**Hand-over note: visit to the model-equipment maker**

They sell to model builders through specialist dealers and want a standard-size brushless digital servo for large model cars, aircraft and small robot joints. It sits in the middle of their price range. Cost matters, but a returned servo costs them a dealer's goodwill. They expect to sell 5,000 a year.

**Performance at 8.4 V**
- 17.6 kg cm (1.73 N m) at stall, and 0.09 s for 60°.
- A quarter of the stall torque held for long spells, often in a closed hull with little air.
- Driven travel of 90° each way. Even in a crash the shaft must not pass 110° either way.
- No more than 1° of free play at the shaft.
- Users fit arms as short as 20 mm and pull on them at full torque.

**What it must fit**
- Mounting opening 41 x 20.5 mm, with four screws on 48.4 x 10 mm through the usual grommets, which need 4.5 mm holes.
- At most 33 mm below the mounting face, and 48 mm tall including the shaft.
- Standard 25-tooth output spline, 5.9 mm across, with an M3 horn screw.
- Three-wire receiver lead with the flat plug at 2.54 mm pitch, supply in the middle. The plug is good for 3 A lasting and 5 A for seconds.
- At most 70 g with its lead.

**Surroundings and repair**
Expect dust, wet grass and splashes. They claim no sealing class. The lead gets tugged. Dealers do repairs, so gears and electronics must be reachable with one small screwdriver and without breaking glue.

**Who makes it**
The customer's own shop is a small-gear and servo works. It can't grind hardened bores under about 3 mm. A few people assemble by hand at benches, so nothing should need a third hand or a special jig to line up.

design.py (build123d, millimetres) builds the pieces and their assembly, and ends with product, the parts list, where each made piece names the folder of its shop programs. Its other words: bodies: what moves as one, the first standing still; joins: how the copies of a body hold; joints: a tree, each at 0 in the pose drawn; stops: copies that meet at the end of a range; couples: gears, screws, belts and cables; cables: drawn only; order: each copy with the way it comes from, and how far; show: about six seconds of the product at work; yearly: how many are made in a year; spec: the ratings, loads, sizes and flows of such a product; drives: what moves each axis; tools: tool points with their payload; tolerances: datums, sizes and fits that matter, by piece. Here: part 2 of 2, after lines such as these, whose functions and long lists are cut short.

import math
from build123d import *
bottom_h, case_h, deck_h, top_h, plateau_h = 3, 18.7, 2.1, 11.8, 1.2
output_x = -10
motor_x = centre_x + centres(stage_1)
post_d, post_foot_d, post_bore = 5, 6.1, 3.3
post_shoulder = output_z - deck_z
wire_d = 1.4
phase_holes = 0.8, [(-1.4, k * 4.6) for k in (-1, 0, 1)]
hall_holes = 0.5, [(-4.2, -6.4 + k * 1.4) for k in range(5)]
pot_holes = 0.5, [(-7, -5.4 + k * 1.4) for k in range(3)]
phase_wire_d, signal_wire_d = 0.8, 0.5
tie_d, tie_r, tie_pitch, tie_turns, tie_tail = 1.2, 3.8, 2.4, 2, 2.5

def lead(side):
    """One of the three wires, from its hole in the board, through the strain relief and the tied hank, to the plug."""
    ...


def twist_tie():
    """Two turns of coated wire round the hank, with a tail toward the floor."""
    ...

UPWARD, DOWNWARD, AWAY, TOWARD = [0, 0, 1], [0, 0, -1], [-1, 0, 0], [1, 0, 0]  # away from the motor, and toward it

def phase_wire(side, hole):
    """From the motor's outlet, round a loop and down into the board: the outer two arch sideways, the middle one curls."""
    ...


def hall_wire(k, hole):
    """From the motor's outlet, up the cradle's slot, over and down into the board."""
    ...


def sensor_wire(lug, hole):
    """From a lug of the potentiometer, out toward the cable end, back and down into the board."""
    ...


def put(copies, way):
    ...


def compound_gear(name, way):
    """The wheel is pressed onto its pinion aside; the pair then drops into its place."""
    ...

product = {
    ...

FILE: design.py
    # Supply rail: 3.5 to 8.4 V from the receiver, limited to 3.6 A at stall, by the red and black wires (22 AWG) to J1; taking it away stops the drive.
    # Logic rail: 3.3 V, about 20 mA, from regulator U2, for controller U1, amplifier U3, the Hall sensors and the potentiometer.
    # Command: pulses of 800 to 2200 us, by the white wire to J1 and on to U1.
    # Motor: three half bridges (Q1 to Q6), by three phase wires (26 AWG) from J2.
    # Overload: U1 reads the bridges' current on shunt R18 through U3 (0.5 V/A), and the motor's heat on thermistor RT1 under the pad.
    # Hall sensors: five wires from J3. Potentiometer: three wires from J4. There is no brake.
    # U1 needs firmware for position control, commutation, the current limit and the cut-off on stall or heat, which is no part of this design.
    "cables": [
        *[{"d": wire_d, "finish": f"{colour} plastic", "through": lead(side)} for side, colour in ((-1, "white"), (0, "red"), (1, "black"))],
        {"d": tie_d, "finish": "black plastic", "through": twist_tie()},  # a twist tie, which carries no current
        *[{"d": phase_wire_d, "finish": f"{colour} plastic", "through": phase_wire(side, hole)} for side, hole, colour in zip((-1, 0, 1), phase_holes[1], ("yellow", "blue", "orange"))],
        *[{"d": signal_wire_d, "finish": f"{colour} plastic", "through": hall_wire(k, hole)} for k, hole, colour in zip(range(5), hall_holes[1], ("black", "yellow", "blue", "green", "red"))],
        *[{"d": signal_wire_d, "finish": f"{colour} plastic", "through": sensor_wire(lug, hole)} for lug, hole, colour in zip((-1, 0, 1), pot_holes[1], ("red", "white", "black"))],
    ],
    "order": [
        {"put": ["Middle case-1"]},
        {"group": "motor", "steps": [{"put": ["Motor stator-1", "Motor rotor-1"]}, put(["Motor pinion-1"], UPWARD)]},
        {"group": "deck", "steps": [
            {"put": ["Gear deck-1"]},
            put(["Case gasket-2"], DOWNWARD),
            put(["Pin bush-1"], UPWARD),
            put(["@motor"], DOWNWARD),
            put([f"Motor screw, thread lock-{k}" for k in (1, 2)], UPWARD),
            put(["Potentiometer-1", "Potentiometer shaft-1"], DOWNWARD),
            put(["Potentiometer screw-1", "Potentiometer screw-2"], DOWNWARD)]},
        put(["@deck"], UPWARD),  # the motor's wires pass down the slot in its cradle
        *[step for gear in ("First", "Second") for step in compound_gear(gear, DOWNWARD)],
        {"group": "output", "steps": [
            {"put": ["Output gear-1"]},
            put(["Lower bearing outer ring-1", "Lower bearing inner ring-1"], DOWNWARD)]},
        put(["@output"], UPWARD),
        *compound_gear("Third", UPWARD),  # teeth, journals and the open bearing are greased
        put(["Case gasket-3"], UPWARD),
        {"group": "top", "steps": [
            {"put": ["Top cover-1"]},
            put(["Pin bush-2", "Main bush-1"], DOWNWARD),
            put(["Upper bearing outer ring-1", "Upper bearing inner ring-1"], DOWNWARD)]},  # pressed by its outer ring
        put(["@top"], UPWARD),  # the bearing slides down the output's journal
        {"group": "board", "steps": [{"put": ["Control board-1"]}, put(["Board pad-1"], UPWARD)]},
        put(["@board"], DOWNWARD),  # its wires are soldered first, with the board just outside the case
        put(["Strain relief-1"], DOWNWARD),
        {"group": "bottom", "steps": [{"put": ["Bottom cover-1"]}, put(["Case gasket-1"], UPWARD)]},
        put(["@bottom"], DOWNWARD),
        put([f"Case screw-{k}" for k in (1, 2, 3, 4)], DOWNWARD),
        put(["Plug-1"], UPWARD),  # it comes on the lead, whose bare end goes through the strain relief before it is soldered
    ],
    "tolerances": {
        "Middle case": {"general": "ISO 2768-fK", "features": [{"at": [motor_x, 0, case_h / 2], "size": "H8"}]},
        "Gear deck": {"features": [{"at": [output_x + post_d / 2, 0, post_shoulder + 1], "size": "h9"}]},
    },
    "show": [
        {"move": {"output": 62}, "seconds": 1},
        {"move": {"output": -62}, "seconds": 1.5},
        {"move": {"output": 85}, "seconds": 1.2},
        {"move": {"output": -85}, "seconds": 1.5},
        {"move": {"output": 0}, "seconds": 0.8},
    ],
    "spec": {"grams": 63, "volts": 8.4, "mates": [["Output gear-1", "M3"]], "loads": [{"joint": "output", "newton_metres": 1.73}]},
}
